Our ready-to-run 1:10 touring cars need a new steering servo, and we'll sell the same one as a spare. The current one strips its gears when a front wheel hits a kerb. Plan on 50,000 a year. It runs off the receiver's 4.8 V and the usual 1 to 2 ms pulse, and should steer 45° each way. We need 0.29 N m (3 kg cm) at stall, 60° in 0.19 s, and 0.1 N m kept up through a whole run. Slop at the arm must stay under 2°. The cars see dust and -10 to 60 °C, but they run in the dry. Our bench test is 0.04 g²/Hz random vibration.

It bolts to an upright chassis wall with two countersunk holes for 4-40 screws, 48.2 mm apart. The wall stops 10 mm above the holes and is recessed 0.5 mm over the 42 mm between them. The battery is 23 mm from the wall face, and the floor is 20 mm below the holes. The steering link runs along the wall, 22.6 mm above the holes, and clips onto a 4.3 mm ball 15.5 mm from the output axis. Owners swap servos, so keep the standard-size fits: four fixing holes on 48.2 x 10 mm, the output 10 mm off centre, a 25-tooth 5.9 mm spline, and a three-way plug at 2.54 mm pitch. The receiver is 200 mm away. Keep it under 65 g with everything that bolts it in.

We buy it packed from a contract maker and want to pay 8 dollars. They build small drives and have pressing, die casting, machining, gear cutting, plastic, rubber and metal powder moulding, heat treatment, plating and board assembly, in house or close by, plus the usual catalogue suppliers.

## Design

**What the steering asks**

- 60° in 0.19 s is 53 rpm at the output.
- 0.29 N m on a 15.5 mm arm pushes the ball with 19 N. The link runs along the wall, so at 45° lock its force is 0.29 / (0.0155 × cos 45°) = 26 N. I size the output's bearings for that. The model loads the ball with only 19 N, so stud, horn and blocks still have to be worked out at 26 N, and at more for the stronger motor that is needed (below).
- Owners swap servos, so the body keeps the usual 20 mm width, with flanges on the 48.2 x 10 mm holes. Two separate blocks join the flanges to the wall. Lugs moulded on the case would save them but would spoil the swap.

**274 to 1 inside a 20 mm case**

A small brushed motor, 17 mm across and 18 long, fits between the walls and costs least. At 4.8 V it turns at 14,500 rpm and stalls at 1.6 mN m, so it needs about 274:1.

| Choice | Taken | Alternative, and why it loses |
|---|---|---|
| Stages | Four: 10:53, 12:48, 12:48, 13:42 | Three need 6.5:1 each. Even on 10 teeth that is 65 × 0.3 = 19.5 mm of wheel, and the gear room is 18 wide |
| Gear shafts | Compound gears on two pins | Centres in a row add up to 38.5 mm. Folded, the motor stands 20.5 mm from the output |
| Ball | Hangs under the horn | On top of the horn, at the same stud length, it sits 52 mm above the underside. At the given link height the case would reach 29 mm below the holes, and the floor is at 20 |
| Upper output bearing | Ball bearing | A plain bush is cheaper, but its friction uses up nearly all the torque margin (below) |
| Case | Glass-filled PBT | Aluminium adds about 12 g to the 15 g of case parts, for 70 g in all |

Folding puts the end pin 0.43 mm from the motor's axis, directly above its pinion. A small tower on the deck covers the motor pinion and carries that pin. The second wheel is a bell that turns over the tower.

**Teeth at stall**

Stall loads, taking 70 per cent efficiency shared over four meshes:

| Mesh | Module | Face, mm | Tooth force, N |
|---|---|---|---|
| Motor to first wheel | 0.3 | 0.8 | 1 |
| First pinion to second wheel | 0.3 | 1.1 | 4 |
| Second pinion to third wheel | 0.3 | 2.2 | 15 |
| Third pinion to output | 0.4 | 3.2 | 38 |

Bending in the last pinion is 38 / (3.2 × 0.4 × 0.33) = 90 MPa. Acetal breaks at about 65, so the train is metal. The first mesh could live in plastic. It is brass so that three stages share one hob and one kind of bar work.

Pinions are shifted out by 0.35 and wheels in by the same, which leaves the centre distances standard. Twelve teeth need a shift of (17 - 12) / 17 = 0.29 to escape undercut. The ten-tooth motor pinion keeps a little undercut, at 1 N.

**Torque margin and the output shaft**

The motor gives 1.6 mN m × 274 × 0.7 = 0.307 N m, only 17 N mm over the target.

The bearings stand 13 mm apart, and the ball is 17.2 mm above the lower one. The upper bearing takes 26 × 17.2 / 13 = 34 N from the link and up to 18 N from the last mesh, mostly at right angles to it, so about 44 N together. A plain bush there, at 6 mm bore and 0.12 friction, would cost 16 N mm. That pays for a 6 x 10 x 3 ball bearing. The lower end sees at most 29 N, or 4 MPa on its 4.47 mm journal, against about 14 for sintered bronze, so a sintered bush will do.

The output gear is one steel piece with its wheel, stop lug, spline and the slot that turns the potentiometer. Feedback is taken at the output, so the loop sees the shaft's true angle. The lug meets ribs in the top case at 92° each way. That is 184° in all, inside the potentiometer's 220°. The lug must not go right round, because it would hit the third wheel.

**Gear centres held by plastic**

The middle case and the top case set every centre distance. PBT takes up little moisture, so the centres hold better than in nylon. Teeth are thinned by 0.07 mm a mesh, so the flanks let a centre close by 0.07 / (2 tan 20°) = 0.096 mm. In module 0.3 the tips reach the roots sooner, after 0.25 × 0.3 = 0.075 mm, so the end pin stands 0.02 mm further out to give its two meshes 0.095. Two seats each 0.06 mm out, as their zones allow, close a centre by 0.12 mm, so at worst the gears bind. The zones must be narrowed, since more backlash would add slop. The mould's core pins for the gear pins and the bush get corrected after the first shots.

**Pieces, materials and processes**

| Pieces | Material | Process, and what it asks |
|---|---|---|
| Top case, middle case, bottom cover | PBT-GF30 | Injection moulded; 0.6° draft or more on the main walls |
| Motor pinion, three wheels | Brass C360 | Turned and hobbed from bar |
| Three pinions | Phosphor bronze | Turned and hobbed; each is its own bearing on a hardened pin |
| Output gear | 42CrMo4 | Metal injection moulded, tapped, hardened; bearing seats ground |
| Output bush | Sintered bronze | Pressed and sized; held by crush ribs |
| Horn, mounting blocks | PA6-GF30 | Injection moulded; tough in a knock |
| Ball stud | 11SMnPb30 | Turned from hexagon bar, nickel plated |
| Control board | FR4 | Etched, drilled and soldered |
| Grommet | NBR | Moulded |
| Label | PET | Die cut |

Bought: motor, potentiometer, ball bearing, two 1.5 mm needle rollers as gear pins, screws, washers, stud nut, plug and contacts.

**Board and lead**

The board lies flat just above the cover's floor, held to the middle case by one screw. The motor's terminals and the potentiometer's long pins solder straight into it, so no wires run inside except the lead. The lead leaves through a grommet whose 0.9 mm slot grips the 1.3 mm wires. Closing the cover squeezes the rubber.

**Building and opening it**

1. Push the bush and end pin into the deck. Fit the motor from below on its locating peg, with two screws from above.
2. Slide the first gear along the deck under the tower, then push the middle pin through it.
3. Screw in the potentiometer and then the board with its lead. Solder from outside.
4. Drop in the second gear, output gear, third gear and ball bearing. Grease, and close the top.
5. Trim neutral, fit the cover and drive four long screws from below.
6. Add label, blocks and horn.

With the horn off, the same four screws open the gear room. Every gear but the motor's own pinion can then be changed without soldering. Thread lock holds the motor screws, horn screw and stud nut against vibration.

**Check against the brief**

| Target | Verdict |
|---|---|
| 0.29 N m stall | Missed until the motor is stronger: 0.31 calculated, but only with the full 4.8 V at the motor, and even so it fails below 66 per cent efficiency. Lead, bridge and cut-out together use up the margin at 4.8 × 17 / 307 = 0.27 V, so the motor's stall torque must rise by what they take, and by 0.0039 × 40 = 16 per cent for its copper at 60 °C |
| 60° in 0.19 s | Missed on paper: 0.189 s at the motor's rated speed, with nothing in hand for starting. The motor must turn faster, and with the higher stall torque above; how much has to be worked out from its rotor's inertia, and it will draw more current |
| 45° each way | Mechanically met, stops at 92°; the electrical angle is set on the first sample |
| 0.1 N m through a run | To be tested for motor heat and pinion wear |
| Slop under 2° | Missed at worst, with 2.4°: 0.7° from backlash, about 1.2° with bore play, 2 × 0.12 × tan 20° / 8.4 = 0.6° more if the last two seats are each 0.06 mm out, and up to 0.6° more if the horn shifts on its spline. The sprung horn must grip the spline without play, which leaves 0.2° for play within the horn, to be tested |
| No stripped gears | Missed: tooth bending at 0.29 N m is at most 90 MPa, but nothing gives way when a wheel hits a kerb. The horn must be a sprung one that gives way above stall torque but before the teeth yield; its spring has to be worked out from the torque that the weakest teeth bear, then tried against a kerb. It adds some weight and slop |
| Under 65 g | To be tested: 58 g estimated with the rigid horn, to be weighed with the sprung one, the lead, board parts and wall screws |
| Wall, floor, battery | Met only with the flanges centred on their screws: 40.8 mm long in 42, 18 mm below the holes in 20, 20.3 mm from the wall in 23. The 4.4 mm holes let the servo shift by (4.4 - 2.84) / 2 = 0.78 mm, more than the 0.6 free at each end, so they need centring collars |
| Link, flange holes, spline, plug | Met with the rigid horn: 4.3 mm ball 40.6 - 18 = 22.6 mm above the wall's holes, where the wall ends at 10; output 10 mm off centre, 25 teeth on 5.9 mm, plug at 2.54 mm. The sprung one must keep the ball's place, and its hub must be checked against the link, which at 45° lock runs 15.5 × cos 45° = 11 mm from the output axis |
| Receiver at 200 mm | Met, lead about 270 mm |
| -10 to 60 °C, vibration | To be tested |
| Dust, dry running | Lipped seams without seals; dust to be tested |
| 8 dollars | Not costed until the maker quotes for 50,000 a year, packed; served by the brushed motor, plain lower bush, moulded output gear and shared hob |

Weak spots: nothing cuts the current at stall, when 3.4 W, and more with the faster motor, heats a closed plastic case. The control board needs a self-resetting cut-out that trips when a stall lasts but holds through a run at 0.1 N m; its voltage drop comes off the torque margin. Its rating has to be worked out from the faster motor's currents, running and stalled, from -10 to 60 °C. The decoder's pin order and timing parts must be checked against its data sheet before boards are ordered, and the sense of the feedback on the first sample.

The model that follows still has the slower, weaker motor, a rigid horn, a board without the cut-out, the wide seat zones, no centring collars and only 19 N on the ball. All six hold up its release.

design.py (build123d, millimetres) builds the pieces and their assembly, and ends with product, the parts list, where each made piece names the folder of its shop programs. Its other words: bodies: what moves as one, the first standing still; joins: how the copies of a body hold; joints: a tree, each at 0 in the pose drawn; stops: copies that meet at the end of a range; couples: gears, screws, belts and cables; cables: drawn only; order: each copy with the way it comes from, and how far; show: about six seconds of the product at work; stands: false if it is held, hung or bolted down; mounted: what a wall, door or bench holds; part_of: the larger machine; yearly: how many are made in a year; spec: the ratings, loads, sizes and flows of such a product; drives: what moves each axis; tools: tool points with their payload; tolerances: datums, sizes and fits that matter, by piece. Part 1 of 2:

FILE: design.py
"""Standard-size analog steering servo with metal gears, with horn, ball stud and mounting blocks."""
import math

from build123d import *


ON_FLOOR = (Align.CENTER, Align.CENTER, Align.MIN)
HANGING = (Align.CENTER, Align.CENTER, Align.MAX)
DRAFT = 0.6
SHUT_OFF = 5  # draft where mould steel shuts on steel
LEAD_IN = 0.3

# Case
CASE_W, CASE_L, CASE_R = 20, 40.4, 1.2  # at the upper seam
UPPER_SEAM = 23.7
LOWER_SEAM = 3.8
TOP_WALL, WALL, FLOOR, COVER_FLOOR = 1.0, 1.1, 1.2, 1.0
LIP_T, LIP_H, RIM_PLAY = 0.9, 0.9, 0.1  # locating lips
SIDE_LIP, END_LIP = (-4, 13), (4, 5.1)  # from and to
EDGE_R = 0.4
TOP_Z, RELIEF_Z, PLATEAU_Z, PAD_Z = 36, 37, 37.8, 36.5
CEILING_Z = TOP_Z - FLOOR
DECK_Z, DECK_UNDER = 24.4, 22.8
CASE_SCREW_X, CASE_SCREW_Y = 7.5, 17.7
CASE_SCREWS = [(sx * CASE_SCREW_X, sy * CASE_SCREW_Y) for sy in (1, -1) for sx in (1, -1)]
CASE_SCREW_D, CASE_SCREW_L, CASE_HEAD_D, CASE_HEAD_H = 2, 28, 3.2, 1.3
CASE_PILOT_D, CASE_PILOT_DEPTH, CASE_CLEAR_D, CASE_BOSS_R = 1.6, 10, 2.3, 1.7
HEAD_SEAT_Z, HEAD_BORE_D, LEDGE_R, LEDGE_Z, COVER_BOSS_R = 1.6, 3.5, 2.8, 2.8, 2.1
COLUMN_R, CHANNEL_W = 2.4, 1.3  # the screws' columns; two are open toward the motor

# Flanges
FLANGE_Z, FLANGE_T, FLANGE_W, FLANGE_SPAN, FLANGE_R = 27, 2.5, 19, 54.8, 1.3
FLANGE_TOP = FLANGE_Z + FLANGE_T
MOUNT_X, MOUNT_Y, MOUNT_HOLE_D = 5, 24.1, 4.4
MOUNT_SLOT_W = 2.6
MOUNT_HOLES = [(sx * MOUNT_X, sy * MOUNT_Y) for sy in (1, -1) for sx in (1, -1)]
RIB_T, RIB_H, RIB_END = 1.1, 3.4, 27

# Relief on the top case
PLATEAU_R, RELIEF_LEFT, RELIEF_END, PLATEAU_TAB = 9.5, -8.5, 19.7, (-1.5, 5.8)
RELIEF_FLANK = [(-4.5, -RELIEF_END), (-2.9, -10), (-1.3, -6), (-0.3, -4.2), (4, 1), (6.4, 3)]
NOTCH_W = 2.1
NOTCHES = [(-3.6, -5.5, 1), (-4.1, -9.5, 1), (-6.4, -5.5, -1), (-6.4, -9.5, -1)]  # closed end, and the side to which each opens
RAMP_Y, END_RAMP_Y = (0.2, 1.6), 18.3
BOSS_R, BOSS_Z, CROWN_R, CROWN_Z = 6.5, 39, 5.2, 39.8
PAD = [(0.4, -4.5), (-2.6, -RELIEF_END), (8.9, -RELIEF_END), (8.9, -4.5)]
LABEL, LABEL_R, LABEL_T = [(2.3, -5), (-0.8, -19.3), (8.3, -19.3), (8.3, -5)], 0.5, 0.1
COVER_CORING = [(-7.3, -3), (-7.3, 3), (3.6, 2.4), (-1.6, -3)]

# Gear train: module, pinion teeth and wheel teeth, from the motor to the output
STAGES = [(0.3, 10, 53), (0.3, 12, 48), (0.3, 12, 48), (0.4, 13, 42)]
PRESSURE_ANGLE, SHIFT = 20, 0.35  # pinions are shifted out, wheels in
PINION_BACKLASH, WHEEL_BACKLASH = 0.02, 0.05  # room for the centres of the moulded seats
CENTRES = [m * (pinion + wheel) / 2 for m, pinion, wheel in STAGES]
CENTRE_ALLOWANCE = 0.02  # the end pin stands this much further out, so that the tips of its two meshes clear the roots
OUTPUT_Y = 10
MIDDLE_Y = OUTPUT_Y - CENTRES[3]
END_Y = MIDDLE_Y - CENTRES[2] - CENTRE_ALLOWANCE
MOTOR_Y = MIDDLE_Y - CENTRES[0]
PIN_D, MIDDLE_PIN_L, END_PIN_L, MIDDLE_PIN_Z, END_PIN_Z = 1.5, 13.8, 7.8, 22.2, 27.4  # DIN 5402-3 needle rollers, never over size or length
PIN_BOSS_R, PIN_END_GAP, SOCKET_D = 1.7, 0.2, PIN_D + 0.02
GEAR_BORE, CENTRE_ZONE = PIN_D + 0.02, 0.12  # the zone holds the places of the shafts' seats
PIN_GRIP, BUSH_PRESS, SHAFT_PRESS, KNURL_PRESS = 0.04, 0.08, 0.015, 0.03  # interference; the pins' is on the flats of their sockets, the bush's on crush ribs
GEAR_1_Z, GEAR_2_Z, GEAR_3_Z, GEAR_TOP, END_PLAY = 24.2, 29.2, 27.6, 33.6, 0.25  # thrust faces
SPIGOT_1, SPIGOT_2, SPIGOT_3 = (3, 1.3), (3, 1.6), (4.4, 2.3)  # the wheel's bore, and length
WHEEL_1_T, WHEEL_2_T, WHEEL_3_T = 0.8, 1.1, 2.2
BELL_Z, BELL_D, BELL_BORE, BELL_DEPTH = 26.1, 9.2, 7.5, 3.3
BELL_H = GEAR_2_Z + SPIGOT_2[1] - BELL_Z
MOTOR_PINION_Z, MOTOR_PINION_L = 24.1, 1.6
TOWER_R, TOWER_ROOM_Z, TOWER_ROOF_Z, WINDOW_R = 3.6, 26.2, 27.3, 8.5

# Output gear, heights above the floor
SHAFT_Z, JOURNAL_D, WAIST_D = 22.5, 4.47, 5.2
OUTPUT_WHEEL_Z, OUTPUT_WHEEL_T, HUB_D = GEAR_3_Z, 3.2, 6.7
BEARING_BORE, BEARING_D, BEARING_W, BEARING_Z = 6, 10, 3, 34.9  # MR106ZZ
SEAT_D = BEARING_BORE - 0.01  # the bearing slides on by hand
SPLINE_TEETH, SPLINE_D, SPLINE_ROOT_D, SPLINE_L, SHAFT_TOP = 25, 5.9, 5.3, 3.5, 43.9  # 25T servo spline
SLOT_W, SLOT_L, SLOT_DEPTH, SLOT_MOUTH, CORE_D, CORE_DEPTH = 1.5, 3.1, 3, 0.5, 2.3, 11
HORN_SCREW_D, HORN_THREAD_DEPTH, HORN_DRILL_D, HORN_DRILL_DEPTH = 3, 5.6, 2.5, 7  # M3
STOP_LUG_D, STOP_LUG_TOP, STOP_R, TRAVEL = 2, 33.6, 5.9, 92
OUTPUT_TOOTH_ANGLE = 90  # the tooth behind the stop lug never meshes, and takes the mould's gate
STOP_RIB_T, STOP_RIB_Z, STOP_RIB_FROM, STOP_BRACE_L = 1.4, 31.6, 5.35, 3.8
BUSH_D, BUSH_L, BUSH_BORE, BUSH_EDGE = 7.5, 2, 4.5, 0.15
CRUSH_RIBS, CRUSH_RIB_W = 6, 0.5

# Motor, potentiometer and board
MOTOR_D, MOTOR_L, MOTOR_Z, MOTOR_SHAFT_D, MOTOR_EDGE_R = 17, 18, 22, 1.5, 1.3
MOTOR_BOSS_D, MOTOR_BOSS_H, MOTOR_TAIL_D, MOTOR_TAIL_H = 4.2, 1.9, 4.6, 1
MOTOR_PIN_X, MOTOR_PIN_D, MOTOR_PIN_L = 5.5, 0.9, 1.8
MOTOR_SCREW_X, MOTOR_SCREW_D, MOTOR_SCREW_L, MOTOR_CLEAR_D, MOTOR_FACE_T = 5.5, 1.6, 4, 1.9, 1.8  # two M1.6 in the can's face
MOTOR_SCREWS = [(side * MOTOR_SCREW_X, MOTOR_Y) for side in (1, -1)]
MOTOR_SEAT_R, MOTOR_PAD_R, CRADLE_Z, CRADLE_TURN_Y = (5.6, 7), 1.9, 13, -5.5
PEG_R, PEG_D, PEG_H, PEG_PLAY = 6.3, 1.2, 1, 0.1  # enters a third hole in the can's face, so that the motor fits one way only
SEAT_PLAY, BOSS_PLAY = 0.05, 0.02  # a side; the motor's boss sets the first mesh
POT_W, POT_H, POT_Z, POT_NECK_D, POT_NECK_H, POT_SHAFT_D = 11, 5.4, 15.7, 5, 1.1, 2.5
POT_LUG, POT_LUG_T, POT_LUG_R, POT_PILOT_D, POT_PILOT_DEPTH = (3.4, -8), 1.6, 2.2, 1.75, 5.6  # from the output axis
POT_PINS, POT_PIN_D, POT_PIN_L = [(-4.8, y) for y in (-2, 0, 2)], 0.6, 13.5  # long enough to pass through the board
PRONG_Z, PRONG_SLIT, PRONG_SPRING = 21.6, 0.5, 0.04  # the split end of its shaft; the slot closes each prong by PRONG_SPRING
BOARD_W, BOARD_L, BOARD_T = 15.4, 35.8, 0.8
BOARD_TOP, BOARD_NOTCH_R = LOWER_SEAM, COVER_BOSS_R + 0.3
BOARD_Z = BOARD_TOP - BOARD_T
BOARD_SCREW, BOARD_SCREW_L, BOARD_HOLE_D, BOARD_PILOT_D, PILLAR_R = (-3.4, 2), 6, 2.2, 1.65, 2
REST_X, REST_Y, REST_T = 6.9, (14.2, 16), 1.3  # ribs under which the board's free end lies
LEAD_PADS = [(x, 12.6) for x in (-2.8, -1.1, 0.6)]  # ground, supply, signal
POT_PADS = [(x, OUTPUT_Y + y) for x, y in POT_PINS]
MOTOR_PADS = [(side * MOTOR_PIN_X, MOTOR_Y) for side in (1, -1)]
CAPACITOR_PADS = [(-1.3, 8.3), (-1.3, 6.3)]
DECODER_AT, DECODER_PITCH = (3.5, 7.6), 1.27  # 14 pins in a zigzag
DECODER_PADS = [(DECODER_AT[0] + (-1) ** k * DECODER_PITCH, DECODER_AT[1] + (k - 6.5) * DECODER_PITCH) for k in range(14)]
WIRE_HOLE_D, POT_HOLE_D, MOTOR_HOLE_D = 0.8, 1, 1.3

# Lead, grommet and plug
WIRE_D, LEAD_SLOT_H = 1.3, 0.9  # the grommet's slot is lower than the lead, and grips it over its whole length
NOTCH_HALF, NOTCH_H = 3.1, 3.1
LEAD_Z = LOWER_SEAM + NOTCH_H / 2
GROMMET_W, GROMMET_H, GROMMET_LIP, GROMMET_NOSE = 7.6, 4.7, 1, 3
GROMMET_SQUEEZE = 0.2  # above and below: closing the cover squeezes the rubber's neck
PLUG_W, PLUG_T, PLUG_L, PLUG_PITCH = 7.9, 2.7, 14, 2.54  # three-way servo plug
CONTACT_W, CONTACT_L, PLUG_NOSE = 1.7, 11, 0.8
PLUG_WINDOW_Y, PLUG_WINDOW_L, PLUG_TAB_L, PLUG_SLIT = 9.6, 2.2, 3.4, 0.3
PLUG_AT, PLUG_HEADING, PLUG_PITCH_ANGLE, PLUG_ROLL = (59.5, 17), 13, -39, -55
# The lead as it lies: x, y and z of the red wire, then the bearing and elevation of the black wire from it
LEAD = [
    (-2, 26.5, 7, -135, 40), (-5, 29.5, 8.5, -115, 70), (-5, 33, 8.5, 120, 70), (-2, 35.5, 7, 105, 40), (2.5, 37.5, 5, 105, 35), (6.5, 40, 4, 125, 20),
    (10, 43.5, 3, 125, 10), (14.5, 46, 2, 105, 0), (20, 46.5, 2, 90, -10), (26, 45.5, 2, 70, -40), (33, 42, 2.5, 55, -75), (39, 38.5, 2.5, -130, -85),
    (44.5, 33, 2.5, -145, -60), (48.5, 26, 2, -160, -50), (50, 19, 2, 180, -55), (48, 13, 2, 150, -65), (43.5, 8, 2, 135, -85), (39, 4, 2, -30, -90),
    (37.5, -1.5, 2, 0, -65), (38.5, -7.5, 2, 5, -25), (38, -13, 1.5, -10, -10), (37, -16.5, 3.5, -20, 10), (35.5, -17, 7.5, -15, 20), (34.5, -14.5, 11, 10, 15),
    (32.5, -8, 12, 15, 20), (30.5, -1.5, 12, 30, 45), (27.5, 3, 11, 75, 70), (23, 7, 10, 145, 80), (18.5, 9, 9, 175, 75), (14.5, 7.5, 8, -135, 85),
    (13, 3.5, 8, 180, 85), (14.5, -1, 8, -150, 80), (18, -5.5, 8, -150, 70), (20, -10.5, 8, -170, 55), (20.5, -17, 8, -170, 55), (22, -22.5, 8, -150, 70),
    (26.5, -27, 8, 65, 85), (32.5, -27, 8, 110, 65), (38.5, -23, 8, 130, 55), (42.5, -18, 8, 160, 60), (44, -11, 8.5, -155, 75), (45.5, -4, 10, -35, 55),
    (46.5, 2.5, 12, -25, 20), (49.5, 7.5, 14, -45, 5), (54, 10.5, 15, -60, 35), (58, 13, 14.5, -20, 45),
]

# Horn and ball stud
HORN_ANGLE = 25  # from neutral, which is square to the case
HORN_Z, HORN_TOP, HORN_T, HORN_HUB_D = 40.3, 47.5, 2.3, 9
HORN_HOLES, HORN_HOLE_D, HORN_TIP_R = (8.9, 12.2, 15.5), 2.5, 3.1
STUD_R = HORN_HOLES[-1]
HORN_OUTLINE = [(STUD_R, HORN_TIP_R), (5.5, 5), (-5.9, 5), (-5.6, -5.1), (5.2, -6.3), (6.3, -4.8), (STUD_R, -HORN_TIP_R)]
HORN_BORE_D, HORN_SEAT_Z = 6.3, 45.2
SPLINE_PLAY, SPLINE_GRIP = 0.02, 2.9
UNC_D, UNC_PITCH, UNC_PILOT_D, UNC_CLEAR_D = 2.84, 0.635, 2.3, 2.95  # 4-40 UNC
STUD_THREAD_L, STUD_POINT = 5, 0.4
STUD_RELIEF_D, STUD_RELIEF_L = 2.05, 1.6
STUD_HEX, STUD_HEX_H, BALL_D, BALL_DROP = 5, 1.6, 4.3, 4.6
STUD_NECK_D, STUD_HOLLOW_R, BALL_FLAT_D = 2.4, 0.5, 2
NUT_HEX, NUT_H = 4.76, 1.7

# Mounting blocks and their screws
POST_D, POST_Z, POST_END, POST_MOUTH_D = 5.8, 18, 10.1, 3.3
POST_HOLE_DEPTH, BLOCK_BOSS_D, BLOCK_WEB_T = 15.5, 5.7, 2.4
MOUNT_SCREW_L, MOUNT_HEAD_D, MOUNT_HEAD_H, MOUNT_KEY = 9.5, 5.4, 1.5, 1.6  # 4-40 x 3/8, for 2.3 diameters of grip in the block
WASHER_D, WASHER_BORE, WASHER_T = 7, 3.2, 0.5


def slope(height, angle=DRAFT):
    return height * math.tan(math.radians(angle))


LOWER_GROWTH = slope(UPPER_SEAM - LOWER_SEAM)  # the middle case widens downward by its draft


def level(z):
    return Plane.XY.offset(z)


def drafted(outline, height, angle=DRAFT):
    """A flat outline extruded up or down by height, narrowing by its draft."""
    way = Vector(0, 0, math.copysign(1, height))
    prisms = []
    for face in outline.faces():
        prism = Solid.extrude(face, way * abs(height))
        walls = [f for f in prism.faces() if abs(f.normal_at().Z) < 0.5]
        prisms.append(prism.draft(walls, Plane(face.center(), z_dir=way), angle))
    return Part(prisms)


def case_outline(z, grow=0.0):
    """The case's plan at height z, grown all round."""
    with BuildSketch(level(z)) as plan:
        RectangleRounded(CASE_W + 2 * grow, CASE_L + 2 * grow, max(CASE_R + grow, 0.6))
    return plan.sketch


def corners(z, radius):
    """A block in each corner of the case, rounded about its screw."""
    with BuildSketch(level(z)) as plan:
        with Locations(*[(x + math.copysign(2, x), y + math.copysign(2, y)) for x, y in CASE_SCREWS]):
            RectangleRounded(4 + 2 * radius, 4 + 2 * radius, radius)
        Rectangle(CASE_W - WALL, CASE_L - WALL, mode=Mode.INTERSECT)
    return plan.sketch


def pin_socket(y, mouth, floor):
    """A round socket with three flats and a lead-in. The bore places the gear pin, and the flats grip it with little hoop stress; pliers draw the pin again."""
    flat_r = (PIN_D - PIN_GRIP) / 2
    into = Plane((0, y, mouth), x_dir=(1, 0, 0), z_dir=(0, 0, floor - mouth))
    with BuildPart() as socket:
        with BuildSketch(into):
            Circle(SOCKET_D / 2)
            RegularPolygon(flat_r, 3, major_radius=False, rotation=90, mode=Mode.INTERSECT)
        extrude(amount=abs(floor - mouth))
        with Locations(into):
            Cone(flat_r + 0.2, flat_r - 0.1, LEAD_IN, align=ON_FLOOR)
    return socket.part


def gear_room_outline(z, play=0.0):
    """The inside of the top case, between its four screw bosses."""
    with BuildSketch(level(z)) as plan:
        Rectangle(CASE_W - 2 * (TOP_WALL + play), CASE_L - 2 * (TOP_WALL + play))
        with Locations(*[(x + math.copysign(2, x), y + math.copysign(2, y)) for x, y in CASE_SCREWS]):
            RectangleRounded(4 + 2 * (CASE_BOSS_R + play), 4 + 2 * (CASE_BOSS_R + play), CASE_BOSS_R + play, mode=Mode.SUBTRACT)
    return plan.sketch


def tip_d(module, teeth, shift):
    return module * (teeth + 2 + 2 * shift)


def pinion_d(stage):
    return tip_d(STAGES[stage][0], STAGES[stage][1], SHIFT)


def wheel_d(stage):
    return tip_d(STAGES[stage][0], STAGES[stage][2], -SHIFT)


def polar(r, a):
    return (r * math.cos(a), r * math.sin(a))


def spline_points(play=0.0):
    """The corners of the output's serration, with one tooth on +x; lands take a sixth of the pitch."""
    step = 2 * math.pi / SPLINE_TEETH
    tooth = [(SPLINE_D, -1 / 12), (SPLINE_D, 1 / 12), (SPLINE_ROOT_D, 5 / 12), (SPLINE_ROOT_D, 7 / 12)]
    return [polar(d / 2 + play, (k + share) * step) for k in range(SPLINE_TEETH) for d, share in tooth]


def involute_outline(z, module, teeth, shift, backlash):
    """Involute teeth at height z, with one tooth on +x."""
    angle = math.radians(PRESSURE_ANGLE)
    pitch_r = module * teeth / 2
    base_r = pitch_r * math.cos(angle)
    tip_r = tip_d(module, teeth, shift) / 2
    root_r = pitch_r - module * (1.25 - shift)
    thickness = module * (math.pi / 2 + 2 * shift * math.tan(angle)) - backlash

    def half_tooth(r):
        roll = math.acos(min(base_r / r, 1))
        return thickness / (2 * pitch_r) + (math.tan(angle) - angle) - (math.tan(roll) - roll)

    start_r = max(base_r, root_r)
    flank = [start_r, start_r + 0.4 * (tip_r - start_r), tip_r]
    step = 2 * math.pi / teeth
    edges = []
    for k in range(teeth):
        a = k * step
        for side in (-1, 1):
            edges.append(Edge.make_three_point_arc(*[polar(r, a + side * half_tooth(r)) for r in flank]))
            if root_r < start_r:
                edges.append(Edge.make_line(*[polar(r, a + side * half_tooth(r)) for r in (root_r, start_r)]))
        edges.append(Edge.make_three_point_arc(*[polar(tip_r, a + side * half_tooth(tip_r)) for side in (-1, 0, 1)]))
        edges.append(Edge.make_three_point_arc(polar(root_r, a + half_tooth(root_r)), polar(root_r, a + step / 2), polar(root_r, a + step - half_tooth(root_r))))
    outline = Face(Wire(edges))
    return level(z) * (outline if outline.normal_at().Z > 0 else -outline)


def pinion_outline(stage, z=0.0):
    return involute_outline(z, STAGES[stage][0], STAGES[stage][1], SHIFT, PINION_BACKLASH)


def wheel_outline(stage, z=0.0):
    return involute_outline(z, STAGES[stage][0], STAGES[stage][2], -SHIFT, WHEEL_BACKLASH)


def section(points):
    """A half section (radius, height) to revolve about z."""
    with BuildSketch(Plane.XZ) as half:
        with BuildLine():
            Polyline(*points, close=True)
        make_face()
    return half.sketch


def circles(part, radius, z):
    """The part's round edges of that radius at height z."""
    return [e for e in part.edges().filter_by(GeomType.CIRCLE) if abs(e.radius - radius) < 0.005 and abs(e.center().Z - z) < 0.005]


def relief_outline(z):
    """The raised band that runs from the far end into the plateau round the output."""
    foot, knee, waist, neck, shoulder, join = RELIEF_FLANK
    with BuildSketch(level(z)) as plan:
        with BuildLine():
            Polyline(join, (0, OUTPUT_Y), (RELIEF_LEFT, OUTPUT_Y), (RELIEF_LEFT, -RELIEF_END), foot, knee)
            Spline(knee, waist, neck, shoulder, join)
        make_face()
        with Locations((0, OUTPUT_Y)):
            Circle(PLATEAU_R)
        with Locations((PLATEAU_TAB[0], OUTPUT_Y)):
            Rectangle(PLATEAU_TAB[1] - PLATEAU_TAB[0], RELIEF_END - OUTPUT_Y, align=(Align.MIN, Align.MIN))
        with Locations(*[(x + side * 2 * NOTCH_W, y) for x, y, side in NOTCHES]):
            SlotOverall(4 * NOTCH_W, NOTCH_W, mode=Mode.SUBTRACT)
    return plan.sketch


def make_top_case():
    widest = slope(FLANGE_Z - UPPER_SEAM)
    thrust_z = GEAR_TOP + END_PLAY
    with BuildPart() as case:
        # Shell, drafted both ways from the underside of the flanges
        extrude(case_outline(FLANGE_Z, widest), TOP_Z - FLANGE_Z, taper=DRAFT)
        fillet(case.faces().sort_by(Axis.Z)[-1].edges(), EDGE_R)
        extrude(case_outline(FLANGE_Z, widest), UPPER_SEAM - FLANGE_Z, taper=DRAFT)
        # Slotted flanges, each with a rib
        with BuildSketch(level(FLANGE_Z)):
            RectangleRounded(FLANGE_W, FLANGE_SPAN, FLANGE_R)
            with Locations(*MOUNT_HOLES):
                Circle(MOUNT_HOLE_D / 2, mode=Mode.SUBTRACT)
            with Locations(*[(x, math.copysign(FLANGE_SPAN / 2, y)) for x, y in MOUNT_HOLES]):
                Rectangle(MOUNT_SLOT_W, FLANGE_SPAN - 2 * MOUNT_Y, mode=Mode.SUBTRACT)
        extrude(amount=FLANGE_T)
        with BuildSketch(level(FLANGE_TOP)):
            Rectangle(RIB_T, 2 * RIB_END)
        with BuildSketch(level(FLANGE_TOP + RIB_H)):
            Rectangle(RIB_T - 2 * slope(RIB_H, 2 * DRAFT), CASE_L - EDGE_R)
        loft(ruled=True)
        # Relief, with a ramp up to the plateau and another down to the case's end
        extrude(relief_outline(TOP_Z), PLATEAU_Z - TOP_Z)
        with BuildSketch(Plane.YZ):
            Polygon((-CASE_L, RELIEF_Z), (RAMP_Y[0], RELIEF_Z), (RAMP_Y[1], PLATEAU_Z), (-CASE_L, PLATEAU_Z), align=None)
            Polygon((END_RAMP_Y, PLATEAU_Z), (CASE_L / 2 - EDGE_R, TOP_Z + 0.1), (CASE_L / 2, PLATEAU_Z), align=None)
        extrude(amount=CASE_W, both=True, mode=Mode.SUBTRACT)
        with BuildSketch(level(TOP_Z)) as pad:
            Polygon(*PAD, align=None)
            fillet(pad.vertices(), 0.7)
        extrude(amount=PAD_Z - TOP_Z)
        # Stepped boss round the output
        with Locations((0, OUTPUT_Y, PLATEAU_Z)):
            Cylinder(BOSS_R, BOSS_Z - PLATEAU_Z, align=ON_FLOOR)
            Cylinder(CROWN_R, CROWN_Z - PLATEAU_Z, align=ON_FLOOR)
        fillet(circles(case, BOSS_R, BOSS_Z) + circles(case, CROWN_R, CROWN_Z), EDGE_R)
        # Gear room, cored out under the relief
        add(drafted(gear_room_outline(UPPER_SEAM), CEILING_Z - UPPER_SEAM), mode=Mode.SUBTRACT)
        with BuildSketch(level(CEILING_Z)):
            Polygon(*COVER_CORING, align=None)
        extrude(amount=RELIEF_Z - TOP_Z, mode=Mode.SUBTRACT)
        with BuildSketch(level(CEILING_Z)):
            with Locations((0, OUTPUT_Y)):
                Circle(PLATEAU_R - FLOOR)
                Circle(BEARING_D / 2 + FLOOR, mode=Mode.SUBTRACT)
            Rectangle(CASE_W, 2 * (COVER_CORING[1][1] + FLOOR), mode=Mode.SUBTRACT)
        extrude(amount=PLATEAU_Z - TOP_Z, mode=Mode.SUBTRACT)
        # Bearing seat and the shaft's way out
        seat_r, seat_z, mouth_r = BEARING_D / 2 + 0.01, BEARING_Z + BEARING_W + END_PLAY, BEARING_BORE / 2 + 0.3
        seat = section([(0, CEILING_Z), (seat_r + LEAD_IN, CEILING_Z), (seat_r, CEILING_Z + LEAD_IN), (seat_r, seat_z), (seat_r - 0.7, seat_z),
                        (seat_r - 0.7, seat_z + 0.2), (mouth_r, seat_z + 0.2), (mouth_r, CROWN_Z), (0, CROWN_Z)])
        revolve(Pos(0, OUTPUT_Y) * seat, Axis((0, OUTPUT_Y, 0), (0, 0, 1)), mode=Mode.SUBTRACT)
        # Sockets for the gear pins
        with Locations((0, MIDDLE_Y, thrust_z), (0, END_Y, thrust_z)):
            Cylinder(PIN_BOSS_R, TOP_Z - 0.1 - thrust_z, align=ON_FLOOR)
        for y, top in ((MIDDLE_Y, MIDDLE_PIN_Z + MIDDLE_PIN_L), (END_Y, END_PIN_Z + END_PIN_L)):
            add(pin_socket(y, thrust_z, top + PIN_END_GAP), mode=Mode.SUBTRACT)
        # Two ribs that the stop lug meets, each braced behind
        root_z, reach = PLATEAU_Z - FLOOR, CASE_W / 2 - TOP_WALL - STOP_RIB_FROM + 0.1
        face = STOP_LUG_D / 2 - slope(root_z - STOP_LUG_TOP)
        with BuildSketch(level(root_z), mode=Mode.PRIVATE) as stops:
            for side in (1, -1):
                with Locations(Pos(0, OUTPUT_Y) * Rot(0, 0, side * (90 - TRAVEL))):
                    with Locations((side * (STOP_RIB_FROM + reach / 2), -face - STOP_RIB_T / 2)):
                        Rectangle(reach, STOP_RIB_T)
                    with Locations((side * (STOP_RIB_FROM + STOP_RIB_T / 2), -face - STOP_BRACE_L / 2)):
                        Rectangle(STOP_RIB_T, STOP_BRACE_L)
        add(drafted(stops.sketch, STOP_RIB_Z - root_z))
        # Pilot holes for the case screws, with a lead-in
        with Locations(*[(x, y, UPPER_SEAM) for x, y in CASE_SCREWS]):
            Cone(CASE_PILOT_D / 2 + slope(CASE_PILOT_DEPTH / 2), CASE_PILOT_D / 2 - slope(CASE_PILOT_DEPTH / 2), CASE_PILOT_DEPTH, align=ON_FLOOR, mode=Mode.SUBTRACT)
            Cone(CASE_CLEAR_D / 2, CASE_PILOT_D / 2, 2 * LEAD_IN, align=ON_FLOOR, mode=Mode.SUBTRACT)
    return case.part


def tower_window():
    """The room for the motor pinion, open to gear 1 and downward through the deck."""
    with BuildPart() as room:
        with Locations((0, END_Y, MOTOR_Z)):
            Cylinder(TOWER_R, DECK_Z - MOTOR_Z, align=ON_FLOOR)
        with Locations((0, END_Y, DECK_Z)):
            Cone(TOWER_R, TOWER_R - slope(TOWER_ROOM_Z - DECK_Z, SHUT_OFF), TOWER_ROOM_Z - DECK_Z, align=ON_FLOOR)
        with BuildSketch(level(MOTOR_Z)):
            with Locations((0, MIDDLE_Y)):
                Circle(WINDOW_R)
            with Locations((0, MOTOR_Y)):
                Circle(MOTOR_BOSS_D / 2 + BOSS_PLAY)
        extrude(amount=TOWER_ROOM_Z - MOTOR_Z, mode=Mode.INTERSECT)
    return room.part


def notch_outline(y, squeeze=0.0):
    """The grommet's notch in the end wall, or the grommet's neck, which is higher by its squeeze."""
    top, low, high = NOTCH_HALF - slope(NOTCH_H, SHUT_OFF), LOWER_SEAM - squeeze, LOWER_SEAM + NOTCH_H + squeeze
    with BuildSketch(Plane.XZ.offset(-y)) as notch:
        Polygon((-NOTCH_HALF, low), (NOTCH_HALF, low), (top, high), (-top, high), align=None)
    return notch.sketch


def screw_columns():
    """They lead the case screws from the cover to the deck. The two beside the motor are open toward it; the other two carry the board's rests."""
    with BuildSketch(level(DECK_UNDER)) as plan:
        add(corners(0, COLUMN_R))
        with Locations(*[(side * REST_X, sum(REST_Y) / 2) for side in (1, -1)]):
            Rectangle(REST_T, REST_Y[1] - REST_Y[0])
        with Locations((0, MOTOR_Y)):
            Circle(MOTOR_D / 2 + SEAT_PLAY, mode=Mode.SUBTRACT)
        with Locations(*CASE_SCREWS):
            Circle(CASE_CLEAR_D / 2, mode=Mode.SUBTRACT)
        with Locations(*[Pos(x, y) * Rot(0, 0, math.degrees(math.atan2(MOTOR_Y - y, -x))) for x, y in CASE_SCREWS if y < 0]):
            Rectangle(COLUMN_R, CHANNEL_W, align=(Align.MIN, Align.CENTER), mode=Mode.SUBTRACT)
    return drafted(plan.sketch, LOWER_SEAM - DECK_UNDER)


def bush_seat():
    """Clear of the bush but for its crush ribs, which centre and hold it at any size that the mould gives, with little hoop stress."""
    crest_r, wall_r = (BUSH_D - BUSH_PRESS) / 2, BUSH_D / 2 + SEAT_PLAY
    with BuildPart() as seat:
        with Locations((0, 0, DECK_Z)):
            Cone(wall_r, wall_r + slope(BUSH_L, 2 * DRAFT), BUSH_L, align=HANGING)
            with PolarLocations(wall_r, CRUSH_RIBS):
                Box(WALL, CRUSH_RIB_W, BUSH_L, align=HANGING, mode=Mode.SUBTRACT)
            Cylinder(crest_r, BUSH_L, align=HANGING)
            Cone(crest_r - 0.1, crest_r + LEAD_IN, LEAD_IN + 0.1, align=HANGING)
    return Pos(0, OUTPUT_Y) * seat.part


def middle_pin_boss():
    """Hangs under the deck, and follows the rounded edge of the motor's can."""
    with BuildPart() as boss:
        with Locations((0, MOTOR_Y, MOTOR_Z)):
            Cylinder(MOTOR_D / 2 + 2 * SEAT_PLAY, MOTOR_L, align=HANGING)
        fillet(circles(boss, MOTOR_D / 2 + 2 * SEAT_PLAY, MOTOR_Z), MOTOR_EDGE_R)
        motor_room = boss.part
        with Locations((0, MIDDLE_Y, DECK_UNDER)):
            Cylinder(PIN_BOSS_R, DECK_UNDER - MIDDLE_PIN_Z + WALL, align=HANGING, mode=Mode.REPLACE)
        add(motor_room, mode=Mode.SUBTRACT)
    return boss.part


def make_middle_case():
    lug = (POT_LUG[0], OUTPUT_Y + POT_LUG[1])
    pot_seat_z, neck_z = POT_Z + POT_LUG_T, POT_Z + POT_H + 0.3
    pillar_h, pillar_core = DECK_UNDER - BOARD_TOP, DECK_Z - BOARD_TOP - BOARD_SCREW_L - WALL
    with BuildPart() as case:
        extrude(case_outline(LOWER_SEAM, LOWER_GROWTH), UPPER_SEAM - LOWER_SEAM, taper=DRAFT)
        # The deck stands up into the top case and locates it
        add(drafted(gear_room_outline(UPPER_SEAM, RIM_PLAY), DECK_Z - UPPER_SEAM, 2 * DRAFT))
        extrude(case_outline(LOWER_SEAM, LOWER_GROWTH - WALL), DECK_UNDER - LOWER_SEAM, taper=DRAFT, mode=Mode.SUBTRACT)
        extrude(notch_outline(CASE_L / 2), 2 * WALL, both=True, mode=Mode.SUBTRACT)
        add(screw_columns())
        with Locations(*[(x, y, DECK_UNDER) for x, y in CASE_SCREWS]):
            Cylinder(CASE_CLEAR_D / 2, DECK_Z - DECK_UNDER, align=ON_FLOOR, mode=Mode.SUBTRACT)
        # Curved wall of the motor pocket, with a rib to the board's pillar
        pocket_r = MOTOR_D / 2 + SEAT_PLAY
        with BuildSketch(level(DECK_UNDER), mode=Mode.PRIVATE) as cradle:
            with Locations(BOARD_SCREW):
                Rectangle(WALL, BOARD_SCREW[1] - CRADLE_TURN_Y, align=(Align.CENTER, Align.MAX))
            for more, mode in ((WALL, Mode.ADD), (0, Mode.SUBTRACT)):
                with Locations((0, MOTOR_Y)):
                    Circle(pocket_r + more, mode=mode)
                with Locations((0, CRADLE_TURN_Y + more)):
                    Rectangle(CASE_W, CASE_L, align=(Align.CENTER, Align.MAX), mode=mode)
            Rectangle(CASE_W - WALL, -2 * CRADLE_TURN_Y + 1, mode=Mode.INTERSECT)
        add(drafted(cradle.sketch, CRADLE_Z - DECK_UNDER))
        # Seat to which two screws draw the motor, and the peg that clocks it
        with BuildSketch(level(MOTOR_Z)):
            with Locations((0, MOTOR_Y)):
                Circle(MOTOR_SEAT_R[1])
                Circle(MOTOR_SEAT_R[0], mode=Mode.SUBTRACT)
            with Locations(*MOTOR_SCREWS):
                Circle(MOTOR_PAD_R)
        extrude(amount=DECK_UNDER - MOTOR_Z)
        with Locations(*[(x, y, MOTOR_Z) for x, y in MOTOR_SCREWS]):
            Cylinder(MOTOR_CLEAR_D / 2, DECK_Z - MOTOR_Z, align=ON_FLOOR, mode=Mode.SUBTRACT)
        with Locations((0, MOTOR_Y - PEG_R, MOTOR_Z)):
            Cylinder(PEG_D / 2, PEG_H, align=HANGING)
        chamfer(circles(case, PEG_D / 2, MOTOR_Z - PEG_H), 0.2)
        # Tower over the motor pinion, which carries the end pin
        with Locations((0, END_Y, DECK_Z)):
            Cone(TOWER_R, TOWER_R - slope(TOWER_ROOF_Z - DECK_Z, SHUT_OFF), TOWER_ROOF_Z - DECK_Z, align=ON_FLOOR)
            Cylinder(PIN_BOSS_R, GEAR_2_Z - DECK_Z, align=ON_FLOOR)
        add(tower_window(), mode=Mode.SUBTRACT)
        # Both pin sockets; the hub of gear 1 drops into a recess that lines it up with the middle one
        add(middle_pin_boss())
        with Locations((0, MIDDLE_Y, GEAR_1_Z)):
            Cylinder(SPIGOT_1[0] / 2 + RIM_PLAY, DECK_Z - GEAR_1_Z, align=ON_FLOOR, mode=Mode.SUBTRACT)
        add([pin_socket(MIDDLE_Y, GEAR_1_Z, MIDDLE_PIN_Z), pin_socket(END_Y, GEAR_2_Z, END_PIN_Z)], mode=Mode.SUBTRACT)
        # Seat of the bush above, and of the potentiometer's neck below
        with Locations((0, OUTPUT_Y, neck_z)):
            Cylinder(BUSH_D / 2 + WALL, DECK_UNDER - neck_z, align=ON_FLOOR)
            Cylinder(POT_NECK_D / 2 + SEAT_PLAY, DECK_Z - neck_z, align=ON_FLOOR, mode=Mode.SUBTRACT)
        chamfer(circles(case, POT_NECK_D / 2 + SEAT_PLAY, neck_z), LEAD_IN)
        add(bush_seat(), mode=Mode.SUBTRACT)
        # Boss for the potentiometer's screw
        with Locations((*lug, pot_seat_z)):
            Cone(POT_LUG_R, POT_LUG_R + slope(DECK_UNDER - pot_seat_z), DECK_UNDER - pot_seat_z, align=ON_FLOOR)
            Cone(POT_PILOT_D / 2 + slope(POT_PILOT_DEPTH / 2), POT_PILOT_D / 2 - slope(POT_PILOT_DEPTH / 2), POT_PILOT_DEPTH, align=ON_FLOOR, mode=Mode.SUBTRACT)
        # Pillar for the board's screw, cored out from above
        with Locations((*BOARD_SCREW, BOARD_TOP)):
            Cone(PILLAR_R, PILLAR_R + slope(pillar_h), pillar_h, align=ON_FLOOR)
            Cone(BOARD_PILOT_D / 2 + slope(BOARD_SCREW_L / 2), BOARD_PILOT_D / 2 - slope(BOARD_SCREW_L / 2), BOARD_SCREW_L, align=ON_FLOOR, mode=Mode.SUBTRACT)
            Cone(BOARD_HOLE_D / 2, BOARD_PILOT_D / 2, LEAD_IN, align=ON_FLOOR, mode=Mode.SUBTRACT)
        with Locations((*BOARD_SCREW, DECK_Z)):
            Cone(PILLAR_R - WALL, PILLAR_R - WALL + slope(pillar_core), pillar_core, align=HANGING, mode=Mode.SUBTRACT)
    return case.part


def make_bottom_cover():
    with BuildPart() as cover:
        extrude(case_outline(LOWER_SEAM, LOWER_GROWTH), -LOWER_SEAM, taper=2 * DRAFT)
        fillet(cover.faces().sort_by(Axis.Z)[0].edges(), EDGE_R)
        extrude(case_outline(LOWER_SEAM, LOWER_GROWTH - WALL - RIM_PLAY), COVER_FLOOR - LOWER_SEAM, taper=DRAFT, mode=Mode.SUBTRACT)
        # Lips that enter the middle case, clear of the motor, the columns and the grommet
        side_x, end_y = (size / 2 + LOWER_GROWTH - WALL - RIM_PLAY - LIP_T / 2 for size in (CASE_W, CASE_L))
        root_t = LIP_T + 2 * slope(LOWER_SEAM - COVER_FLOOR) + 0.02
        with BuildSketch(level(COVER_FLOOR), mode=Mode.PRIVATE) as lips:
            with Locations(*[(side * side_x, sum(SIDE_LIP) / 2) for side in (1, -1)]):
                Rectangle(root_t, SIDE_LIP[1] - SIDE_LIP[0])
            with GridLocations(sum(END_LIP), 2 * end_y, 2, 2):
                Rectangle(END_LIP[1] - END_LIP[0], root_t)
        add(drafted(lips.sketch, LOWER_SEAM + LIP_H - COVER_FLOOR))
        # The screw heads sink into corner ledges, which lie just under the board; bosses on them bear on the middle case's columns
        extrude(corners(COVER_FLOOR, LEDGE_R), LEDGE_Z - COVER_FLOOR)
        extrude(corners(LEDGE_Z, COVER_BOSS_R), LOWER_SEAM - LEDGE_Z)
        with Locations(*CASE_SCREWS):
            Cylinder(HEAD_BORE_D / 2, HEAD_SEAT_Z, align=ON_FLOOR, mode=Mode.SUBTRACT)
            Cylinder(CASE_CLEAR_D / 2, LOWER_SEAM, align=ON_FLOOR, mode=Mode.SUBTRACT)
    return cover.part


def label_outline():
    with BuildSketch() as outline:
        Polygon(*LABEL, align=None)
        fillet(outline.vertices(), LABEL_R)
    return outline.sketch


def make_label():
    with BuildPart() as label:
        extrude(label_outline(), LABEL_T)
    return label.part


def make_motor_pinion():
    with BuildPart() as pinion:
        extrude(pinion_outline(0), MOTOR_PINION_L)
        Hole((MOTOR_SHAFT_D - SHAFT_PRESS) / 2)
    return pinion.part


def pinion_with_spigot(stage, length, spigot):
    """Teeth from z = 0 up; on them the spigot that is pressed into the wheel."""
    spigot_d, spigot_l = spigot[0] + KNURL_PRESS, spigot[1]
    with BuildPart() as pinion:
        extrude(pinion_outline(stage), length - spigot_l)
        Cylinder(spigot_d / 2, length, align=ON_FLOOR)
        chamfer(circles(pinion, spigot_d / 2, length), LEAD_IN)
        Hole(GEAR_BORE / 2)
    return pinion.part


def make_pinion_1():
    return pinion_with_spigot(1, GEAR_3_Z - GEAR_1_Z, SPIGOT_1)


def make_pinion_2():
    return pinion_with_spigot(2, GEAR_TOP - GEAR_2_Z, SPIGOT_2)


def make_pinion_3():
    return pinion_with_spigot(3, GEAR_TOP - GEAR_3_Z, SPIGOT_3)


def flat_wheel(stage, thickness, spigot):
    with BuildPart() as wheel:
        extrude(wheel_outline(stage), thickness)
        Hole(spigot[0] / 2)
    return wheel.part


def make_wheel_1():
    return flat_wheel(0, WHEEL_1_T, SPIGOT_1)


def make_wheel_2():
    with BuildPart() as wheel:
        extrude(wheel_outline(1), WHEEL_2_T)
        # The bell covers the tower on the deck
        Cylinder(BELL_D / 2, BELL_H, align=ON_FLOOR)
        chamfer(circles(wheel, BELL_D / 2, BELL_H), LEAD_IN)
        Cylinder(BELL_BORE / 2, BELL_DEPTH, align=ON_FLOOR, mode=Mode.SUBTRACT)
        Hole(SPIGOT_2[0] / 2)
    return wheel.part


def make_wheel_3():
    return flat_wheel(2, WHEEL_3_T, SPIGOT_3)


def shaft_hollows():
    """What is moulded into the output shaft: the slot that drives the potentiometer, with its funnel, and the core under the horn screw."""
    top = SHAFT_TOP - SHAFT_Z
    with BuildPart() as hollows:
        with BuildSketch():
            SlotOverall(SLOT_L + LEAD_IN, SLOT_W + 2 * LEAD_IN)
        with BuildSketch(level(SLOT_MOUTH)) as slot:
            SlotOverall(SLOT_L, SLOT_W)
        loft(ruled=True)
        extrude(slot.sketch, SLOT_DEPTH - SLOT_MOUTH)
        with Locations((0, 0, top)):
            Cone(CORE_D / 2 - slope(CORE_DEPTH), CORE_D / 2, CORE_DEPTH, align=HANGING)
    return hollows.part


def make_output_gear():
    # Moulded from steel powder with its teeth, stop lug, spline and slot; journal and bearing seat are ground
    waist, wheel, lug, seat, top = (z - SHAFT_Z for z in (DECK_Z, OUTPUT_WHEEL_Z, STOP_LUG_TOP, BEARING_Z, SHAFT_TOP))
    journal_r, seat_r, spline_r, spline = JOURNAL_D / 2, SEAT_D / 2, SPLINE_D / 2, top - SPLINE_L
    with BuildPart() as gear:
        revolve(section([(0, 0), (journal_r - 0.2, 0), (journal_r, LEAD_IN), (journal_r, waist), (WAIST_D / 2, waist), (WAIST_D / 2 + slope(wheel - waist), wheel),
                         (HUB_D / 2 + slope(seat - wheel), wheel), (HUB_D / 2, seat), (seat_r, seat), (seat_r, seat + BEARING_W), (spline_r, seat + BEARING_W + LEAD_IN),
                         (spline_r, spline), (0, spline)]), Axis.Z)
        extrude(Rot(0, 0, OUTPUT_TOOTH_ANGLE) * wheel_outline(3, wheel), OUTPUT_WHEEL_T)
        with Locations((0, STOP_R, wheel)):
            Cylinder(STOP_LUG_D / 2, lug - wheel, align=ON_FLOOR)
        with BuildSketch(level(spline)):
            Polygon(*spline_points(), align=None)
        extrude(amount=SPLINE_L)
        add(shaft_hollows(), mode=Mode.SUBTRACT)
        # Thread for the horn screw
        with Locations((0, 0, top)):
            Cylinder(HORN_DRILL_D / 2, HORN_DRILL_DEPTH, align=HANGING, mode=Mode.SUBTRACT)
            Cylinder(HORN_SCREW_D / 2, HORN_THREAD_DEPTH, align=HANGING, mode=Mode.SUBTRACT)
    return gear.part


def make_bush():
    with BuildPart() as bush:
        # Each chamfer ends in a flat, for the punch
        r, e = BUSH_D / 2, BUSH_EDGE
        revolve(section([(BUSH_BORE / 2, 0), (r - 2 * e, 0), (r - e, e), (r, e), (r, BUSH_L - e), (r - e, BUSH_L - e), (r - 2 * e, BUSH_L), (BUSH_BORE / 2, BUSH_L)]), Axis.Z)
    return bush.part


def make_horn():
    top, plate, seat, socket = (z - HORN_Z for z in (HORN_TOP, HORN_TOP - HORN_T, HORN_SEAT_Z, SHAFT_TOP))
    with BuildPart() as horn:
        with BuildSketch(level(plate)) as arm:
            with BuildLine():
                Polyline(*HORN_OUTLINE)
                ThreePointArc(HORN_OUTLINE[-1], (STUD_R + HORN_TIP_R, 0), HORN_OUTLINE[0])
            make_face()
            fillet(arm.vertices().filter_by(lambda v: v.X < HORN_HOLES[0]), 0.6)
        extrude(amount=HORN_T)
        fillet(horn.faces().sort_by(Axis.Z)[-1].edges(), 0.25)
        Cone(HORN_HUB_D / 2 - slope(plate, 2 * DRAFT), HORN_HUB_D / 2, plate, align=ON_FLOOR)
        # Socket for the 25T spline, with a lead-in
        mouth = socket - SPLINE_GRIP
        with BuildSketch(level(mouth)):
            Polygon(*spline_points(SPLINE_PLAY), align=None)
        extrude(amount=socket - mouth, mode=Mode.SUBTRACT)
        Cone(SPLINE_D / 2 + LEAD_IN, SPLINE_D / 2 + 0.06, mouth, align=ON_FLOOR, mode=Mode.SUBTRACT)
        with Locations((0, 0, top)):
            CounterBoreHole(HORN_SCREW_D / 2 + 0.1, HORN_BORE_D / 2, top - seat)
        with Locations(*[(r, 0, top) for r in HORN_HOLES[:-1]]):
            Hole(HORN_HOLE_D / 2)
        with Locations((STUD_R, 0, top)):
            Hole(UNC_CLEAR_D / 2)
    return horn.part


def ball_profile():
    """Radius and height of the points where the neck's hollow meets the ball, and where the ball ends in its flat."""
    ball_r, hollow_r = BALL_D / 2, STUD_NECK_D / 2 + STUD_HOLLOW_R
    rise = math.sqrt((ball_r + STUD_HOLLOW_R) ** 2 - hollow_r ** 2)
    share = ball_r / (ball_r + STUD_HOLLOW_R)
    return (STUD_NECK_D / 2, rise - BALL_DROP), (hollow_r * share, rise * share - BALL_DROP), (BALL_FLAT_D / 2, -BALL_DROP - math.sqrt(ball_r ** 2 - BALL_FLAT_D ** 2 / 4))


def make_ball_stud():
    """The hexagon bears on z = 0; the thread points up and the ball down."""
    neck, blend, flat = ball_profile()
    root = (neck[0] + STUD_HOLLOW_R, -STUD_HEX_H)
    with BuildPart() as stud:
        with BuildSketch():
            RegularPolygon(STUD_HEX / 2, 6, major_radius=False)
        extrude(amount=-STUD_HEX_H)
        with BuildSketch(Plane.XZ):
            with BuildLine():
                Polyline(flat, (0, flat[1]), (0, -STUD_HEX_H), root)
                RadiusArc(root, (neck[0], root[1] - STUD_HOLLOW_R), -STUD_HOLLOW_R)
                Line((neck[0], root[1] - STUD_HOLLOW_R), neck)
                RadiusArc(neck, blend, -STUD_HOLLOW_R)
                ThreePointArc(blend, (BALL_D / 2, -BALL_DROP), flat)
            make_face()
        revolve(axis=Axis.Z)
        revolve(section([(0, 0), (STUD_RELIEF_D / 2, 0), (STUD_RELIEF_D / 2, STUD_RELIEF_L), (UNC_D / 2, STUD_RELIEF_L), (UNC_D / 2, STUD_THREAD_L - STUD_POINT),
                         (UNC_D / 2 - STUD_POINT, STUD_THREAD_L), (0, STUD_THREAD_L)]), Axis.Z)
    return stud.part


def make_mounting_block():
    """A post for the chassis screw along x, with two bosses that rise to the flange; z = 0 is the post's axis."""
    rise, pilot_depth = FLANGE_Z - POST_Z, MOUNT_SCREW_L - FLANGE_T - WASHER_T + 0.6
    with BuildPart() as block:
        with BuildSketch(Plane.XY):
            with BuildLine():
                Polyline((-MOUNT_X - POST_D / 2, 0), (POST_END, 0), (POST_END, POST_D / 2), (-MOUNT_X, POST_D / 2))
                RadiusArc((-MOUNT_X, POST_D / 2), (-MOUNT_X - POST_D / 2, 0), -POST_D / 2)
            make_face()
        revolve(axis=Axis.X)
        # Bosses, web and pilot holes
        with BuildSketch(mode=Mode.PRIVATE) as plan:
            with Locations((MOUNT_X, 0), (-MOUNT_X, 0)):
                Circle(BLOCK_BOSS_D / 2)
            Rectangle(2 * MOUNT_X, BLOCK_WEB_T)
        add(drafted(plan.sketch, rise))
        with Locations((MOUNT_X, 0, rise), (-MOUNT_X, 0, rise)):
            Cone(UNC_PILOT_D / 2 - slope(pilot_depth), UNC_PILOT_D / 2, pilot_depth, align=HANGING, mode=Mode.SUBTRACT)
        with Locations(Plane.YZ.offset(POST_END)):
            Cone(UNC_PILOT_D / 2 - slope(POST_HOLE_DEPTH), UNC_PILOT_D / 2, POST_HOLE_DEPTH, align=HANGING, mode=Mode.SUBTRACT)
        chamfer(block.faces().sort_by(Axis.X)[-1].inner_wires()[0].edges(), (POST_MOUTH_D - UNC_PILOT_D) / 2)
    return block.part


def make_grommet():
    """Sits in the notch of the end wall, with a lip inside and a tapered nose outside."""
    outside = CASE_L / 2 + LOWER_GROWTH
    inside = outside - WALL - RIM_PLAY - 0.05
    with BuildPart() as grommet:
        extrude(notch_outline(outside, GROMMET_SQUEEZE), outside - inside)
        with BuildSketch(Plane.XZ.offset(-inside)):
            with Locations((0, LEAD_Z)):
                RectangleRounded(GROMMET_W, GROMMET_H, 0.6)
        extrude(amount=GROMMET_LIP)
        with BuildSketch(Plane.XZ.offset(-outside)):
            with Locations((0, LEAD_Z)):
                RectangleRounded(GROMMET_W, GROMMET_H, 1)
        extrude(amount=-GROMMET_NOSE, taper=10)
        with BuildSketch(Plane.XZ.offset(-outside)):
            with Locations((0, LEAD_Z)):
                SlotOverall(3 * WIRE_D, LEAD_SLOT_H)
        extrude(amount=2 * GROMMET_NOSE, both=True, mode=Mode.SUBTRACT)
    return grommet.part


def flipped(places):
    """The board lies face down in the case."""
    return [(-x, y) for x, y in places]


def board_outline():
    """Notched round the cover's bosses; the hole is for the motor's rear bearing."""
    with BuildSketch() as outline:
        Rectangle(BOARD_W, BOARD_L)
        add(corners(0, BOARD_NOTCH_R), mode=Mode.SUBTRACT)
        with Locations((0, MOTOR_Y)):
            Circle(MOTOR_TAIL_D / 2 + 0.2, mode=Mode.SUBTRACT)
    return outline.sketch


def make_board():
    with BuildPart() as board:
        extrude(board_outline(), BOARD_T)
        for places, d in ((LEAD_PADS + CAPACITOR_PADS + DECODER_PADS, WIRE_HOLE_D), (POT_PADS, POT_HOLE_D), (MOTOR_PADS, MOTOR_HOLE_D), ([BOARD_SCREW], BOARD_HOLE_D)):
            with Locations(*flipped(places)):
                Hole(d / 2)
    return board.part

# Bought parts


def make_motor_can():
    # The plastic brush cap, which faces the board, is drawn as part of the can
    with BuildPart() as can:
        Cylinder(MOTOR_D / 2, MOTOR_L, align=HANGING)
        fillet(circles(can, MOTOR_D / 2, 0), MOTOR_EDGE_R)
        Cylinder(MOTOR_BOSS_D / 2, MOTOR_BOSS_H, align=ON_FLOOR)
        chamfer(circles(can, MOTOR_BOSS_D / 2, MOTOR_BOSS_H), LEAD_IN)
        with Locations((0, 0, -MOTOR_L)):
            Cylinder(MOTOR_TAIL_D / 2, MOTOR_TAIL_H, align=HANGING)
        with Locations((MOTOR_PIN_X, 0, -MOTOR_L), (-MOTOR_PIN_X, 0, -MOTOR_L)):
            Cylinder(MOTOR_PIN_D / 2, MOTOR_PIN_L, align=HANGING)
        # Two tapped holes, and a plain one for the peg
        with Locations((MOTOR_SCREW_X, 0), (-MOTOR_SCREW_X, 0)):
            Hole(MOTOR_SCREW_D / 2, MOTOR_FACE_T + 0.6)
        with Locations((0, -PEG_R)):
            Hole(PEG_D / 2 + PEG_PLAY, MOTOR_FACE_T)
        # Room for the armature between the magnets, and its two bearings
        with Locations((0, 0, -MOTOR_FACE_T)):
            Cylinder(6.1, MOTOR_L - MOTOR_FACE_T - 2, align=HANGING, mode=Mode.SUBTRACT)
        with Locations((0, 0, MOTOR_BOSS_H)):
            Hole(MOTOR_SHAFT_D / 2 + 0.02, MOTOR_BOSS_H + MOTOR_L)
    return can.part


def make_motor_rotor():
    tip, armature = MOTOR_PINION_Z + MOTOR_PINION_L - MOTOR_Z, MOTOR_FACE_T + 0.7
    with BuildPart() as rotor:
        with Locations((0, 0, tip)):
            Cylinder(MOTOR_SHAFT_D / 2, tip + MOTOR_L, align=HANGING)
        chamfer(circles(rotor, MOTOR_SHAFT_D / 2, tip), 0.15)
        # Armature and commutator
        with Locations((0, 0, -armature)):
            Cylinder(5.8, 11, align=HANGING)
            Cylinder(1.7, MOTOR_L - armature - 2.1, align=HANGING)
    return rotor.part


def make_potentiometer_body():
    with BuildPart() as body:
        with BuildSketch():
            RectangleRounded(POT_W, POT_W, 1)
        extrude(amount=POT_H)
        Cylinder(POT_NECK_D / 2, POT_H + POT_NECK_H, align=ON_FLOOR)
        with BuildSketch():
            with Locations((POT_LUG[0], POT_LUG[1] + POT_LUG_R)):
                SlotCenterToCenter(2 * POT_LUG_R, 2 * POT_LUG_R, rotation=90)
            with Locations(POT_LUG):
                Circle(1.2, mode=Mode.SUBTRACT)
        extrude(amount=POT_LUG_T)
        with Locations(*POT_PINS):
            Cylinder(POT_PIN_D / 2, POT_PIN_L, align=HANGING)
        with Locations((0, 0, POT_H + POT_NECK_H)):
            Hole(POT_SHAFT_D / 2 + 0.02, POT_H + POT_NECK_H - 1)
    return body.part


def make_potentiometer_shaft():
    root, tip, flat = PRONG_Z - POT_Z, SHAFT_Z + SLOT_DEPTH - 0.3 - POT_Z, SLOT_W / 2 + PRONG_SPRING
    with BuildPart() as shaft:
        with Locations((0, 0, 1)):
            Cylinder(POT_SHAFT_D / 2, tip - 1, align=ON_FLOOR)
        chamfer(circles(shaft, POT_SHAFT_D / 2, tip), 0.2)
        # Two flatted prongs with tapered tips spring against the slot's sides: no lash, and about 2 N push them in
        with BuildSketch(Plane.YZ):
            Polygon((flat, root), (POT_SHAFT_D, root), (POT_SHAFT_D, tip), (flat - 0.2, tip), (flat, tip - SLOT_MOUTH), align=None)
            mirror(about=Plane.YZ)
            with Locations((0, root)):
                Rectangle(PRONG_SLIT, tip - root, align=(Align.CENTER, Align.MIN))
        extrude(amount=POT_SHAFT_D, both=True, mode=Mode.SUBTRACT)
    return shaft.part


def ring(bore, outside, width):
    with BuildPart() as part:
        Cylinder(outside / 2, width, align=ON_FLOOR)
        Hole(bore / 2)
    return part.part


def make_bearing_inner_ring():
    # Balls, cage and shields are drawn as part of the two rings
    return ring(BEARING_BORE, 7.3, BEARING_W)


def make_bearing_outer_ring():
    return ring(7.36, BEARING_D, BEARING_W)


def make_washer():
    return ring(WASHER_BORE, WASHER_D, WASHER_T)


def needle_roller(d, length):
    with BuildPart() as pin:
        Cylinder(d / 2, length, align=ON_FLOOR)
        chamfer(pin.edges().filter_by(GeomType.CIRCLE), d / 10)
    return pin.part


def make_middle_pin():
    return needle_roller(PIN_D, MIDDLE_PIN_L)


def make_end_pin():
    return needle_roller(PIN_D, END_PIN_L)


def screw(d, length, head_d, head_h, rim_h, crown_d, point, key=None):
    """A screw with a domed head: a hexagon socket of that key, or a cross recess."""
    with BuildPart() as part:
        with BuildSketch(Plane.XZ):
            with BuildLine():
                Polyline((crown_d / 2, head_h), (0, head_h), (0, -length), (point[0] / 2, -length), (d / 2, point[1] - length), (d / 2, 0), (head_d / 2, 0), (head_d / 2, rim_h))
                RadiusArc((head_d / 2, rim_h), (crown_d / 2, head_h), -0.5 * head_d)
            make_face()
        revolve(axis=Axis.Z)
        with BuildSketch(level(head_h)):
            if key:
                RegularPolygon(key / 2, 6, major_radius=False)
            else:
                Rectangle(0.52 * head_d, 0.14 * head_d)
                Rectangle(0.14 * head_d, 0.52 * head_d)
        extrude(amount=-0.65 * head_h, mode=Mode.SUBTRACT)
    return part.part


def make_case_screw():
    return screw(CASE_SCREW_D, CASE_SCREW_L, CASE_HEAD_D, CASE_HEAD_H, 0.7, 2, (1.3, 0.6))


def make_board_screw():
    return screw(CASE_SCREW_D, BOARD_SCREW_L, CASE_HEAD_D, CASE_HEAD_H, 0.7, 2, (1.3, 0.6))


def make_motor_screw():
    return screw(MOTOR_SCREW_D, MOTOR_SCREW_L, 3.2, 1.3, 0.6, 2, (1.2, 0.2))


def make_potentiometer_screw():
    return screw(2.2, 6.5, 4.2, 1.8, 1, 2.8, (0.4, 1.8))


def make_horn_screw():
    return screw(HORN_SCREW_D, 6, 5.6, 2.4, 1.1, 3.2, (2.3, 0.4))


def make_mounting_screw():
    return screw(UNC_D, MOUNT_SCREW_L, MOUNT_HEAD_D, MOUNT_HEAD_H, 0.3, 2.3, (2.1, 0.4), MOUNT_KEY)


def make_stud_nut():
    corner_r = NUT_HEX / math.sqrt(3)
    with BuildPart() as nut:
        with BuildSketch():
            RegularPolygon(corner_r, 6)
        extrude(amount=NUT_H)
        revolve(section([(UNC_D / 2, 0), (NUT_HEX / 2 - 0.1, 0), (corner_r + 0.1, 0.3), (corner_r + 0.1, NUT_H - 0.3), (NUT_HEX / 2 - 0.1, NUT_H), (UNC_D / 2, NUT_H)]), Axis.Z, mode=Mode.INTERSECT)
    return nut.part
